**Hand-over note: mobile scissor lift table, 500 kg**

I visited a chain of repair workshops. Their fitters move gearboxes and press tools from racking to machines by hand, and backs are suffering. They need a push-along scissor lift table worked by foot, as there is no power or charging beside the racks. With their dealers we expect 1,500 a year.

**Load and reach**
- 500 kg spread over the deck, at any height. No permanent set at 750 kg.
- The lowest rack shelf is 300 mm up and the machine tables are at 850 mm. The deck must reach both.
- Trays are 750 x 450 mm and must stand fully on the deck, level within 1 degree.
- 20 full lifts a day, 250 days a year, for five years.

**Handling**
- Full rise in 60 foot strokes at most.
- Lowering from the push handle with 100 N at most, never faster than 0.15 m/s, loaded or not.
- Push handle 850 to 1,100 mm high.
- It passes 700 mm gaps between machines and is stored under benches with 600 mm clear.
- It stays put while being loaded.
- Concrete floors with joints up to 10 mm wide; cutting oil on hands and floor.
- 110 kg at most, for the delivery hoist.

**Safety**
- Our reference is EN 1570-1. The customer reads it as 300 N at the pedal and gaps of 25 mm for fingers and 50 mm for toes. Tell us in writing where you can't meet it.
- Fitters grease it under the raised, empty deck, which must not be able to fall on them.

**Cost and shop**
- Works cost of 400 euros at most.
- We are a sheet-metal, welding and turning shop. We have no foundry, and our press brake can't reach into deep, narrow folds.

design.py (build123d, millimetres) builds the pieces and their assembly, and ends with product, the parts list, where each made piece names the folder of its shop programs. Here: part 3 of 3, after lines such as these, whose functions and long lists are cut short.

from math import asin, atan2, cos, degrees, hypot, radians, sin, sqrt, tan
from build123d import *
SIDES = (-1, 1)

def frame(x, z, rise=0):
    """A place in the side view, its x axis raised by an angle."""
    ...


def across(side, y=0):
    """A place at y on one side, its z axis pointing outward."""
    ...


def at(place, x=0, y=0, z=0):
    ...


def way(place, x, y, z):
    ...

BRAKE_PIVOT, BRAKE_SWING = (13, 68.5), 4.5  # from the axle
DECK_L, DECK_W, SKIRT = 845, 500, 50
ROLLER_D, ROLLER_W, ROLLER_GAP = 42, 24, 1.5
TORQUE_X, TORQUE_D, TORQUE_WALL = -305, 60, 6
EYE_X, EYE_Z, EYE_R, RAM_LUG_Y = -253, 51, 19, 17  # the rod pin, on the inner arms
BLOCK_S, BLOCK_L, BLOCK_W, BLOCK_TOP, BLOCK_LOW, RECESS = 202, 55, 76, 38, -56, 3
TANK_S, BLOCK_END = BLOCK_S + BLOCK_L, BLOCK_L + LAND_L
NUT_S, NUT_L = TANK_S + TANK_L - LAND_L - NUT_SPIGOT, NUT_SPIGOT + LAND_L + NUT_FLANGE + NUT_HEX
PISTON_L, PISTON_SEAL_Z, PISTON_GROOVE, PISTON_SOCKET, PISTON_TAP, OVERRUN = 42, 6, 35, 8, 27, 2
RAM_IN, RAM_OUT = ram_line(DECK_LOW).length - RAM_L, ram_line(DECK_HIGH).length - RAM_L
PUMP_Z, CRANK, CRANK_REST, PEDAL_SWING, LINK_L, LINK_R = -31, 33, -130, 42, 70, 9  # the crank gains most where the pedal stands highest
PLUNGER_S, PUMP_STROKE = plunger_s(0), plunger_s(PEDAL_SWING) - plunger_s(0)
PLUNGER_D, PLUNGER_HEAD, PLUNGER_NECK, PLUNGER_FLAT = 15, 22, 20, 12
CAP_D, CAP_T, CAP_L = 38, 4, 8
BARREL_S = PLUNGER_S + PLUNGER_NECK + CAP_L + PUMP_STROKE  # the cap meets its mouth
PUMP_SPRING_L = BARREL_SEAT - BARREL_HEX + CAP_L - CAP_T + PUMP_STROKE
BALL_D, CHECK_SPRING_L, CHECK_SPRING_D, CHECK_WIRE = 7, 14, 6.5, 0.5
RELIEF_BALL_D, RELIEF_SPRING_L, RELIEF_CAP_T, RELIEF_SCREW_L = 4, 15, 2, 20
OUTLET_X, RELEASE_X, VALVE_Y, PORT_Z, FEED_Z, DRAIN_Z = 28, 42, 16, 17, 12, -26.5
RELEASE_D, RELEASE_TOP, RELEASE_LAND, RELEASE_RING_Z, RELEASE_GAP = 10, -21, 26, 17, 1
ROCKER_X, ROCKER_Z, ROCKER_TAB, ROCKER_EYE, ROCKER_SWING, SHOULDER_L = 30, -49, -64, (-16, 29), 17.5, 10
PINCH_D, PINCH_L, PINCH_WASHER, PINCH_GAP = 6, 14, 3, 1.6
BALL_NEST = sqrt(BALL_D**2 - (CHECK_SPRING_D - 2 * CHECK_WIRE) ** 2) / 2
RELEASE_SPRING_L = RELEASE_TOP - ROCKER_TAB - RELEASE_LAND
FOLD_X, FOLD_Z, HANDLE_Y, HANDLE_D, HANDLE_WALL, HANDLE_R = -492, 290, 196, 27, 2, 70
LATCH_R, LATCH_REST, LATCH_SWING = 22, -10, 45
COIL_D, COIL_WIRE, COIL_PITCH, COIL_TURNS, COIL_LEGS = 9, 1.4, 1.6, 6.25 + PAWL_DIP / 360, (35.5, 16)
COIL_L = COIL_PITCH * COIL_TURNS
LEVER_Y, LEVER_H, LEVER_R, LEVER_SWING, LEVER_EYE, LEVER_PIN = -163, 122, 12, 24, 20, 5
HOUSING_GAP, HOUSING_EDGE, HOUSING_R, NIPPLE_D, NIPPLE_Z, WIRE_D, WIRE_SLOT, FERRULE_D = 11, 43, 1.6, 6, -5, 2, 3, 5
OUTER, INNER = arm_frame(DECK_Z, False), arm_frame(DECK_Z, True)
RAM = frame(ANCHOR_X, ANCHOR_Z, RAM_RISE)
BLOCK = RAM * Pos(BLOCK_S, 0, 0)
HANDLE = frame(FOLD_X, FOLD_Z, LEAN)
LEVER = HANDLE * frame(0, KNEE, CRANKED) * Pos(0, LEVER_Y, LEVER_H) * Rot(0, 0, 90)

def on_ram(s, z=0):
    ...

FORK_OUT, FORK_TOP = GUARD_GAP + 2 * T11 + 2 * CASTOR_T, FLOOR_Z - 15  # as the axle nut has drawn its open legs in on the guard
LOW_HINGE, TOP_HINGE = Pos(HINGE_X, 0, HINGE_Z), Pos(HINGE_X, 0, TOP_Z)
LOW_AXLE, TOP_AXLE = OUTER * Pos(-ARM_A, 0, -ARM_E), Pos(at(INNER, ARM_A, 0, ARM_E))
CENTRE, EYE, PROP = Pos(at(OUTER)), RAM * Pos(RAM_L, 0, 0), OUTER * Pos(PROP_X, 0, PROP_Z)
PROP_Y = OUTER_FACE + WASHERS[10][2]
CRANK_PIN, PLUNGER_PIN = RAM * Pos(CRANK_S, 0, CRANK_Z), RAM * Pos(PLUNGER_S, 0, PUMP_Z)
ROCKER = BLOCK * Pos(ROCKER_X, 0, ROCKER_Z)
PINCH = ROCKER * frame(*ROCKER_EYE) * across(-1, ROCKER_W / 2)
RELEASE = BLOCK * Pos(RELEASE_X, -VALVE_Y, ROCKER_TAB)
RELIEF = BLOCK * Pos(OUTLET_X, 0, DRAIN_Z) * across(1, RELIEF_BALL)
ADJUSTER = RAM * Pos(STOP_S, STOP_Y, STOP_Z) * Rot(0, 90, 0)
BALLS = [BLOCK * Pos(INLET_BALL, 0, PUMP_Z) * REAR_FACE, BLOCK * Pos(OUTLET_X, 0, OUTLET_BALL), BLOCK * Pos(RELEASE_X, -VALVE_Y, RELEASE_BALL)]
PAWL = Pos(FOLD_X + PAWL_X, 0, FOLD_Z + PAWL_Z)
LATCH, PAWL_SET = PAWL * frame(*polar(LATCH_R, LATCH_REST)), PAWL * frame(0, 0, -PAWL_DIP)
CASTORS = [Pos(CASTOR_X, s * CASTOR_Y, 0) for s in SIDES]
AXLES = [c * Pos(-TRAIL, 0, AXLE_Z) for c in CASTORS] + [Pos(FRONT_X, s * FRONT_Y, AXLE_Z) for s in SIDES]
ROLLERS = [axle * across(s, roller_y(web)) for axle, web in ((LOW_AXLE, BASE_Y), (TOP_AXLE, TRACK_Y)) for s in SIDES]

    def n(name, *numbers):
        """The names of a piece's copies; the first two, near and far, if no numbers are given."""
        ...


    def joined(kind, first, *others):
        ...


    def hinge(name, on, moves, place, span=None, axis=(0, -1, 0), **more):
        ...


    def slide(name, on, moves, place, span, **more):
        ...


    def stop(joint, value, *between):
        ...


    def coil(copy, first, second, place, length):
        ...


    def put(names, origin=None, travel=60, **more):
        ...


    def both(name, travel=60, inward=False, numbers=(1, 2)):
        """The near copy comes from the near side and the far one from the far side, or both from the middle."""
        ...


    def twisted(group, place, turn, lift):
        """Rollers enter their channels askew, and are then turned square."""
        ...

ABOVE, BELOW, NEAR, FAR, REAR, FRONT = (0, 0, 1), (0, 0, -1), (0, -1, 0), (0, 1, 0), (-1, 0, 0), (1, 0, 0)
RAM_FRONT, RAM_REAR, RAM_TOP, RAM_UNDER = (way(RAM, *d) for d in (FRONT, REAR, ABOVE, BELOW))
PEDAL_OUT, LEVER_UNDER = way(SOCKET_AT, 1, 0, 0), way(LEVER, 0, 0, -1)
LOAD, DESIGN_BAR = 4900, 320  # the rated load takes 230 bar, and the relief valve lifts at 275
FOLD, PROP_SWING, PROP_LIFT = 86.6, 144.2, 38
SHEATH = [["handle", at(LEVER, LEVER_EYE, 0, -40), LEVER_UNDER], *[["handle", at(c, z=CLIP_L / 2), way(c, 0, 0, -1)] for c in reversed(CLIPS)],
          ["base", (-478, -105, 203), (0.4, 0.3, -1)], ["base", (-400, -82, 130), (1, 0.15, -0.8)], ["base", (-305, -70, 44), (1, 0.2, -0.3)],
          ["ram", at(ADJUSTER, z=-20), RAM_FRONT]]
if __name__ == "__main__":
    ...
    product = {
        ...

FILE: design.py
        "bodies": {  # a pin that is free in both its holes counts with one of them, and the relief screw, set once, with the ram
            "base": n("Rail"),
            "inner arms": [*n("Inner arm"), *n("Doubler"), "Torque tube-1", *n("Ram lug"), *n("Centre boss"), "Top axle-1", *n("Bush", 5, 6, 7, 8), *n("Hinge bush"), "Rod pin-1", "Pin circlip-3"],
            "outer arms": [*n("Outer arm"), "Cross tube-1", *n("Stub axle"), *n("Centre pin"), *n("Pin circlip"), *n("Thrust washer"), *n("Park pin"),
                           *n("Prop bolt"), *n("Prop nut"), *n("Prop washer", 1, 2, 3, 4)],
            "deck": ["Deck-1", *n("Track"), *n("Stiffener"), *n("Deck lug", 1, 2, 3, 4), *n("Hinge pin", 3, 4), *n("Hinge circlip", 3, 4)],
            **{f"roller {k}": [f"Roller-{k}", f"Bush-{k}"] for k in (1, 2, 3, 4)},
            **{f"prop {k}": [f"Prop-{k}"] for k in (1, 2)},
            "ram": ["Valve block-1", *n("Side bar"), "Pressure tube-1", "Reservoir-1", "Tank O-ring-1", "Filler boss-1", "Cable stop-1", "Top nut-1", "Nut O-ring-1", "Rod seal-1", "Wiper-1",
                    "Pump barrel-1", "Plunger seal-1", "Plunger wiper-1", "Barrel ring-1", "Barrel lip-1", "Pump spring-1", *n("Ball spring", 1, 2, 3), "Relief spring-1", "Release spring-1",
                    "Plug-1", "Plug seal-1", "Flow regulator-1", "Regulator seal-1", "Regulator O-ring-1", "Relief screw-1", "Cap nut-1", "Breather-1", *n("Copper ring"),
                    *n("Rocker screw"), "Cable adjuster-1", *n("Adjuster nut")],
            "rod": ["Rod-1", "Rod bush-1", "Piston-1", "Piston seal-1"],
            "pedal": ["Pump lever-1", "Crank bush-1", "Lever hub-1", *n("Bush", 9, 10), "Pedal socket-1", "Pedal bar-1", "Pedal grip-1", "Pedal bolt-1", "Washer-3"],
            "links": [*n("Link"), *n("Link pin"), *n("Link circlip")],
            "plunger": ["Plunger-1", "Spring cap-1"],
            "inlet ball": ["Valve ball-1"], "outlet ball": ["Valve ball-2"], "release ball": ["Valve ball-3"], "relief ball": ["Relief ball-1", "Relief cap-1"],
            "release pin": ["Release pin-1", "Release O-ring-1"], "rocker": ["Rocker-1", "Pinch bolt-1", "Pinch washer-1", "Pinch nut-1"],
            "handle": ["Handle-1", *n("Foot plug"), "Lever housing-1", "Lever pin-1", "Cable ferrule-1", *n("Cable clip")],
            "lever": ["Release lever-1"],
            "pawl 1": ["Pawl-1"], "pawl 2": ["Pawl-2"], "latch bar": ["Latch bar-1", *n("Latch nut"), *n("Washer")],
            **{f"castor {k}": [f"Castor fork-{k}", *n("Castor guard", 2 * k - 1, 2 * k), f"Wheel bearings-{k}", f"Axle bolt-{k}", f"Axle nut-{k}"] for k in (1, 2)},
            **{f"brake {k}": [f"Castor brake-{k}"] for k in (1, 2)},
            **{f"wheel {k}": [f"Wheel centre-{k}", f"Wheel tread-{k}"] for k in (1, 2, 3, 4)},
        },
        "joins": [  # the welds are MIG, and TIG on the handle and the ram's tubes
            # piston, top nut, rocker screws and pedal bolt also get threadlocker, and the deck's corners a weld
            *[join for k in (1, 2) for join in (
                *joined("weld", f"Rail-{k}", "Floor plate-1", "Rear plate-1", "Front member-1", f"Sill-{k}", f"Fork leg-{k}"),
                *joined("weld", "Front tie-1", f"Rail-{k}", f"Sill-{k}", f"Fork leg-{k}", f"Inner fork leg-{k}"),
                *joined("weld", "Front member-1", f"Inner fork leg-{k}", *n("Base lug", 2 * k - 1, 2 * k)),
                *joined("weld", f"Anchor lug-{k}", "Floor plate-1", "Rear tie-1"),
                *joined("weld", f"Wheel guard-{3 * k - 2}", f"Fork leg-{k}", f"Wheel guard-{k + 1}"), [f"Wheel guard-{k + 1}", f"Inner fork leg-{k}", "weld"],
                [f"Outrigger-{k}", "Rear plate-1", "weld"], *joined("weld", f"Sill-{k}", "Rear tie-1", "Floor plate-1", f"Fork leg-{k}"),
                *joined("weld", "Deck-1", f"Track-{k}", f"Stiffener-{k}", *n("Deck lug", 2 * k - 1, 2 * k)),
                *joined("weld", f"Outer arm-{k}", "Cross tube-1", f"Stub axle-{k}"), [f"Park pin-{k}", f"Outer arm-{k}", "press"],
                *joined("weld", f"Inner arm-{k}", f"Doubler-{k}", "Torque tube-1", f"Centre boss-{k}", "Top axle-1"), [f"Ram lug-{k}", "Torque tube-1", "weld"],
                *joined("press", f"Centre boss-{k}", *n("Bush", 2 * k + 3, 2 * k + 4)), *joined("press", f"Hinge bush-{k}", f"Inner arm-{k}", f"Doubler-{k}"),
                [f"Side bar-{k}", "Valve block-1", "weld"], *joined("weld", "Handle-1", f"Cable clip-{k}", f"Foot plug-{k}"),
                [f"Castor guard-{2 * k - 1}", f"Castor guard-{2 * k}", "weld"])],
            *[[f"Bush-{k}", f"Roller-{k}", "press"] for k in (1, 2, 3, 4)], *joined("press", "Lever hub-1", *n("Bush", 9, 10)),
            ["Rod bush-1", "Rod-1", "press"], ["Crank bush-1", "Pump lever-1", "press"], ["Plunger wiper-1", "Pump barrel-1", "press"],
            *joined("weld", "Floor plate-1", "Rear plate-1", "Rear tie-1"), ["Front member-1", "Front tie-1", "weld"],
            ["Valve block-1", "Pressure tube-1", "weld"], ["Filler boss-1", "Reservoir-1", "weld"], ["Cable stop-1", "Side bar-1", "weld"],
            *joined("weld", "Pump lever-1", "Lever hub-1", "Pedal socket-1"), ["Pedal grip-1", "Pedal bar-1", "press"], ["Wiper-1", "Top nut-1", "press"],
            ["Lever housing-1", "Handle-1", "weld"], ["Lever pin-1", "Lever housing-1", "press"], ["Cable ferrule-1", "Lever housing-1", "snap"],
        ],
        "joints": [
            hinge("ram swing", "base", "ram", RAM),
            slide("lift", "ram", "rod", on_ram(NUT_S), [RAM_IN, RAM_OUT + OVERRUN], after={"pedal": 0}, holds_by=["Valve ball-2", "Valve block-1"]),
            hinge("lower hinge", "base", "inner arms", LOW_HINGE), hinge("scissor", "inner arms", "outer arms", CENTRE), hinge("upper hinge", "outer arms", "deck", TOP_HINGE),
            *[hinge(f"roller {k}", "outer arms" if k < 3 else "inner arms", f"roller {k}", r * Pos(0, 0, ROLLER_W / 2)) for k, r in enumerate(ROLLERS, 1)],
            *[hinge(f"prop {k}", "outer arms", f"prop {k}", PROP * across(s, PROP_Y), [0, PROP_SWING], after={"pedal": 0, "lift": PROP_LIFT}, holds_by="hand") for k, s in enumerate(SIDES, 1)],
            hinge("pedal", "base", "pedal", RAM, [0, PEDAL_SWING], after={"lift": 0}), hinge("link", "pedal", "links", CRANK_PIN),
            slide("plunger", "ram", "plunger", on_ram(BARREL_S, PUMP_Z), [-0.2, PUMP_STROKE], after={"lift": 0}),
            slide("inlet valve", "ram", "inlet ball", BALLS[0], [0, 1.5], holds_by="load"), slide("outlet valve", "ram", "outlet ball", BALLS[1], [0, 1.5], holds_by="load"),
            slide("relief valve", "ram", "relief ball", RELIEF, [0, 0.5], holds_by="load"),
            hinge("rocker", "ram", "rocker", ROCKER, [0, ROCKER_SWING]),
            slide("release pin", "ram", "release pin", RELEASE, [0, 3.8]), slide("release valve", "ram", "release ball", BALLS[2], [0, 2.8]),
            hinge("latch", "base", "pawl 1", PAWL * Pos(0, -HANDLE_Y, 0), [0, LATCH_SWING], FAR), hinge("far latch", "base", "pawl 2", PAWL * Pos(0, HANDLE_Y, 0), None, FAR),
            hinge("latch bar", "pawl 1", "latch bar", LATCH * Pos(0, -HANDLE_Y, 0), None, FAR),
            hinge("fold", "base", "handle", HANDLE, [0, FOLD], FAR, after={"pedal": 0, "latch": LATCH_SWING, "lift": RAM_IN}, holds_by=["Pawl-1", "Handle-1"]),
            hinge("lower", "handle", "lever", LEVER, [0, LEVER_SWING], way(LEVER, 0, -1, 0), holds_by="hand"),
            *[hinge(f"swivel {k}", "base", f"castor {k}", c * Pos(0, 0, FORK_TOP), None, ABOVE) for k, c in enumerate(CASTORS, 1)],
            *[hinge(f"brake {k}", f"castor {k}", f"brake {k}", a * frame(*BRAKE_PIVOT), [0, BRAKE_SWING], holds_by=[f"Castor brake-{k}", f"Castor fork-{k}"]) for k, a in enumerate(AXLES[:2], 1)],
            *[hinge(f"wheel {k}", f"castor {k}" if k < 3 else "base", f"wheel {k}", a, None, FAR) for k, a in enumerate(AXLES, 1)],
        ],
        "loops": [
            {"between": ["rod", "inner arms"], "at": at(EYE), "axis": FAR},
            {"between": ["base", "roller 1"], "type": "slot", "at": at(ROLLERS[0], z=ROLLER_W / 2), "axis": FAR, "along": FRONT},
            {"between": ["deck", "roller 3"], "type": "slot", "at": at(ROLLERS[2], z=ROLLER_W / 2), "axis": FAR, "along": FRONT},
            {"between": ["links", "plunger"], "at": at(PLUNGER_PIN), "axis": FAR},
            {"between": ["latch bar", "pawl 2"], "at": at(LATCH, y=HANDLE_Y), "axis": FAR},
        ],
        # at the rated load the cable's stretch takes up half of the lever's travel before the ball lifts
        "couples": [{"follows": "rocker", "drive": "lower", "ratio": ROCKER_SWING / LEVER_SWING, "cable": True}],
        "followers": [{"joint": "release pin", "between": ["Release pin-1", "Rocker-1"], "toward": -1},
                      {"joint": "release valve", "between": ["Valve ball-3", "Release pin-1", "Valve block-1"], "toward": -1}],
        "stops": [
            stop("lift", RAM_IN, "Deck lug-1", "Front member-1"), stop("lift", RAM_OUT + OVERRUN, "Piston-1", "Top nut-1"),
            stop("pedal", 0, "Pedal socket-1", "Floor plate-1"), stop("pedal", PEDAL_SWING, "Spring cap-1", "Pump barrel-1"),
            stop("inlet valve", 0, "Valve ball-1", "Valve block-1"), stop("outlet valve", 0, "Valve ball-2", "Valve block-1"), stop("relief valve", 0, "Relief ball-1", "Valve block-1"),
            *[stop("lower", value, "Release lever-1", "Lever housing-1") for value in (0, LEVER_SWING)],
            *[stop("latch", value, "Latch bar-1", "Handle bracket-1") for value in (0, LATCH_SWING)],
            stop("fold", 0, "Handle-1", "Stop rivet-1"), stop("fold", FOLD, "Handle-1", "Deck-1"),
            *[stop(f"prop {k}", value, f"Prop-{k}", other) for k in (1, 2) for value, other in ((0, f"Park pin-{k}"), (PROP_SWING, "Floor plate-1"))],
            *[stop(f"brake {k}", BRAKE_SWING, f"Castor brake-{k}", f"Wheel tread-{k}") for k in (1, 2)],
        ],
        "springs": [
            coil("Pump spring-1", "plunger", "ram", on_ram(PLUNGER_S + PLUNGER_NECK + CAP_T, PUMP_Z), PUMP_SPRING_L),
            *[coil(f"Ball spring-{k}", f"{name} ball", "ram", b * Pos(0, 0, BALL_NEST), CHECK_SPRING_L) for k, name, b in zip((1, 2, 3), ("inlet", "outlet", "release"), BALLS)],
            coil("Relief spring-1", "relief ball", "ram", RELIEF * Pos(0, 0, RELIEF_BALL_D / 2 + RELIEF_CAP_T), RELIEF_SPRING_L),
            coil("Release spring-1", "release pin", "ram", RELEASE * Pos(0, 0, RELEASE_LAND), RELEASE_SPRING_L),
            *[{"copy": f"Latch spring-{k}", "from": ["base", at(PAWL, -COIL_D / 2, s * HANDLE_Y - COIL_L / 2, -COIL_LEGS[0])],
               "to": [f"pawl {k}", at(PAWL_SET, COIL_LEGS[1], s * HANDLE_Y + COIL_L / 2, COIL_D / 2)]} for k, s in enumerate(SIDES, 1)],
        ],
        "cables": [  # one Bowden cable, its plain end under the rocker's pinch bolt; its nipple in the lever isn't drawn
            {"d": 5, "finish": "black rubber", "through": SHEATH},
            {"d": WIRE_D, "finish": "steel", "through": [["lever", at(LEVER, LEVER_EYE, 0, NIPPLE_Z), LEVER_UNDER], *SHEATH, ["ram", at(ADJUSTER, z=16), RAM_FRONT],
                                                      ["rocker", at(PINCH, z=PINCH_GAP / 2), RAM_FRONT]]},
        ],
        "rolls": {"along": FRONT, "wheels": [[f"wheel {k}", f"Wheel tread-{k}"] for k in (1, 2, 3, 4)]},
        "order": [  # each weldment is reamed and coated before anything goes on it, and pins without a bush go in greased
            # the cable's nipple is hooked in before the lever is pinned; last, its plain end is threaded down and clamped,
            # 0.3 l of grade 32 oil is filled, the pump is primed with the lever held, and the relief valve is set
            put("Floor plate-1"), put("Rear tie-1", BELOW), put(n("Anchor lug"), BELOW), put(n("Rail"), ABOVE), put("Rear plate-1", REAR), put(n("Sill"), BELOW),
            put(n("Outrigger"), REAR), put("Front member-1", FRONT, 100), put(n("Base lug", 1, 2, 3, 4), ABOVE), put("Front tie-1", BELOW),
            put(n("Fork leg") + n("Inner fork leg"), BELOW), put(n("Wheel guard", 1, 3), BELOW), put(n("Wheel guard", 2, 4), BELOW),
            {"group": "outer frame", "steps": [
                put("Cross tube-1"), *both("Outer arm"), *both("Stub axle"), *both("Park pin"),
                *both("Prop washer", numbers=(1, 3)), *both("Prop"), *both("Prop bolt"), *both("Prop washer", inward=True, numbers=(2, 4)), *both("Prop nut", inward=True),
                *[{"group": f"roller {k}", "steps": [put(f"Roller-{k}"), put(f"Bush-{k}", FAR)]} for k in (1, 2)], put("@roller 1", NEAR), put("@roller 2", FAR)]},
            twisted("@outer frame", LOW_AXLE, 37.5, 1),
            {"group": "top", "steps": [
                put("Deck-1"), put(n("Deck lug", 1, 2, 3, 4), BELOW), put(n("Stiffener"), BELOW), put(n("Track"), BELOW),
                {"group": "inner frame", "steps": [
                    put("Torque tube-1"), put(n("Ram lug"), way(INNER, EYE_X - TORQUE_X, 0, EYE_Z)), put("Inner arm-1", NEAR), put("Inner arm-2", FAR), put("Top axle-1", NEAR, 400),
                    *both("Doubler"), *both("Centre boss"), *both("Hinge bush"), put("Bush-5", FAR), put("Bush-6", NEAR), put("Bush-7", NEAR), put("Bush-8", FAR),
                    *[{"group": f"roller {k}", "steps": [put(f"Roller-{k}"), put(f"Bush-{k}", FAR)]} for k in (3, 4)], put("@roller 3", NEAR), put("@roller 4", FAR)]},
                twisted("@inner frame", TOP_AXLE, 42, -1)]},
            put("@top", ABOVE, 500), put(n("Thrust washer"), ABOVE), *both("Centre pin", 70), *both("Pin circlip", 10, True),
            *both("Hinge pin", 160), *both("Hinge circlip", 10, True), *[put(f"Hinge pin-{k}", path=[(0, -s * 50, 0), (120, 0, -120)]) for k, s in zip((3, 4), SIDES)],
            *both("Hinge circlip", 10, False, (3, 4)),
            {"group": "ram", "steps": [
                put("Valve block-1"), put("Pressure tube-1", RAM_FRONT), *both("Side bar"), put("Cable stop-1", NEAR), put("Tank O-ring-1", RAM_FRONT, 240),
                {"group": "tank", "steps": [put("Reservoir-1"), put("Filler boss-1", RAM_TOP)]}, put("@tank", RAM_FRONT, 240),
                put("Valve ball-1", RAM_REAR), put("Ball spring-1", RAM_REAR), put(["Barrel ring-1", "Barrel lip-1"], RAM_REAR),
                {"group": "barrel", "steps": [put("Pump barrel-1"), put("Plunger seal-1", RAM_REAR), put("Plunger wiper-1", RAM_REAR)]}, put("@barrel", RAM_REAR),
                put(n("Valve ball", 2, 3), RAM_TOP, 70), put(n("Ball spring", 2, 3), RAM_TOP, 70), put("Relief ball-1", FAR), put("Relief cap-1", FAR), put("Relief spring-1", FAR),
                put(["Plug-1", "Plug seal-1"], RAM_TOP), put(["Flow regulator-1", "Regulator seal-1", "Regulator O-ring-1"], RAM_TOP),
                put("Relief screw-1", FAR), put("Copper ring-1", FAR), put("Cap nut-1", FAR), put("Copper ring-2", RAM_TOP), put("Breather-1", RAM_TOP),
                {"group": "release pin", "steps": [put("Release pin-1"), put("Release O-ring-1", RAM_UNDER), put("Release spring-1", RAM_TOP)]}, put("@release pin", RAM_UNDER, 70),
                {"group": "rocker", "steps": [put("Rocker-1"), put("Pinch bolt-1", FAR, 20), put("Pinch washer-1", NEAR), put("Pinch nut-1", NEAR)]},
                put("@rocker", RAM_UNDER), *both("Rocker screw"),
                {"group": "rod", "steps": [
                    put("Rod-1"), put("Rod bush-1", NEAR),
                    {"group": "top nut", "steps": [put("Top nut-1"), put("Rod seal-1", RAM_FRONT), put("Wiper-1", RAM_FRONT), put("Nut O-ring-1", RAM_REAR)]}, put("@top nut", RAM_REAR, 200),
                    {"group": "piston", "steps": [put("Piston-1"), put("Piston seal-1", RAM_REAR)]}, put("@piston", RAM_REAR)]},
                put("@rod", RAM_FRONT, 200), put("Pump spring-1", RAM_REAR, 120),
                {"group": "plunger", "steps": [put("Plunger-1"), put("Spring cap-1", RAM_FRONT, 130)]}, put("@plunger", RAM_REAR, 130),
                {"group": "pump lever", "steps": [put("Pump lever-1"), put("Lever hub-1", NEAR), put("Pedal socket-1", PEDAL_OUT), *both("Bush", numbers=(9, 10)), put("Crank bush-1", NEAR)]},
                put("@pump lever", RAM_REAR),
                put(n("Link"), RAM_UNDER), put(n("Link pin"), NEAR), put(n("Link circlip"), RAM_REAR, 15),
                {"group": "adjuster", "steps": [put("Cable adjuster-1"), put("Adjuster nut-1", RAM_FRONT)]}, put("@adjuster", RAM_REAR), put("Adjuster nut-2", RAM_FRONT)]},
            put("@ram", path=[RAM_REAR * 45, (0, 0, -400)]),
            put("Anchor pin-1", NEAR, 130), put("Pin circlip-4", FAR, 10), put("Rod pin-1", NEAR, 65), put("Pin circlip-3", FAR, 10),
            *[{"group": f"wheel {k}", "steps": [put([f"Wheel centre-{k}", f"Wheel tread-{k}", f"Wheel bearings-{k}"])]} for k in (3, 4)],
            put(["@wheel 3", "@wheel 4"], BELOW, 140), put(n("Axle bolt", 3, 4), NEAR, 90), put(n("Axle nut", 3, 4), FAR),
            put([f"Castor {part}-{k}" for part in ("plate", "fork", "brake") for k in (1, 2)], BELOW), put(n("Bolt", *range(1, 9)), ABOVE, 120),
            *[put(n("Nut", *range(k, 9, 2)), path=[(0, 0, -13), (0, s * 50, 0), (0, 0, -160)]) for k, s in enumerate(SIDES, 1)],
            *[{"group": f"guard {k}", "steps": [put(f"Castor guard-{2 * k - 1}"), put(f"Castor guard-{2 * k}", FAR),
                                                put([f"Wheel centre-{k}", f"Wheel tread-{k}", f"Wheel bearings-{k}"], ABOVE, 100)]} for k in (1, 2)],
            put(["@guard 1", "@guard 2"], BELOW, 120), put(n("Axle bolt"), NEAR, 90), put(n("Axle nut"), FAR),
            {"group": "pedal", "steps": [put("Pedal bar-1"), put("Pedal grip-1", NEAR, 130)]}, put("@pedal", PEDAL_OUT, 70), put("Washer-3", NEAR), put("Pedal bolt-1", NEAR),
            put(n("Handle bracket"), ABOVE), put(n("Bolt", 9, 10, 11, 12), ABOVE, 120), put(n("Nut", 9, 10, 11, 12), BELOW),
            put(n("Latch spring"), ABOVE), put(n("Pawl"), ABOVE), put(n("Pivot rivet", 3, 4), NEAR), put(n("Stop rivet"), NEAR),
            put("Latch bar-1", NEAR, 480), *both("Washer"), *both("Latch nut"),
            {"group": "handle", "steps": [put("Handle-1"), put(n("Foot plug"), way(HANDLE, 0, 0, -1)), put("Lever housing-1", FAR), put(n("Cable clip"), FAR), put("Release lever-1", FAR, 100),
                                          put("Lever pin-1", way(LEVER, 0, 1, 0)), put("Cable ferrule-1", LEVER_UNDER)]},
            put("@handle", way(HANDLE, 0, 0, 1), 100), put(n("Pivot rivet"), NEAR),
        ],

        "show": [
            *[{"move": {"pedal": pedal, "lift": lift}, "seconds": 0.6} for lift in (32, 64) for pedal in (PEDAL_SWING - 2, 0)],
            {"move": {"lower": LEVER_SWING}, "seconds": 0.3}, {"move": {"pedal": 0, "lift": RAM_IN}, "seconds": 2}, {"move": {"lower": 0}, "seconds": 0.3},
            {"move": {"roll": 300}, "seconds": 1.2},
        ],
        "carries": [{"on": ["Deck-1"], "newtons": LOAD}],
        "spec": {
            "size": [None, DECK_W, None], "grams": 81000,
            "work": [{"drive": "pedal", "by": "foot", "out": "plunger", "travel": 22.5, "newtons": 4400},
                     {"drive": "lower", "by": "hand", "out": "release valve", "travel": 1, "newtons": 340}],
            "loads": [{"in": "Pressure tube-1", "bar": DESIGN_BAR}, {"on": "Handle-1", "newtons": 300, "way": FRONT}],
            "flows": [{"of": "oil", "bar": DESIGN_BAR, "in": at(BLOCK, BLOCK_END - RECESS - 2, 0, PORT_Z), "out": at(BLOCK, BLOCK_END - 2, -VALVE_Y, DRAIN_Z),
                       "open": {"lower": LEVER_SWING}, "shut": {"lower": 0}, "bore": 1.3}],
        },
    }
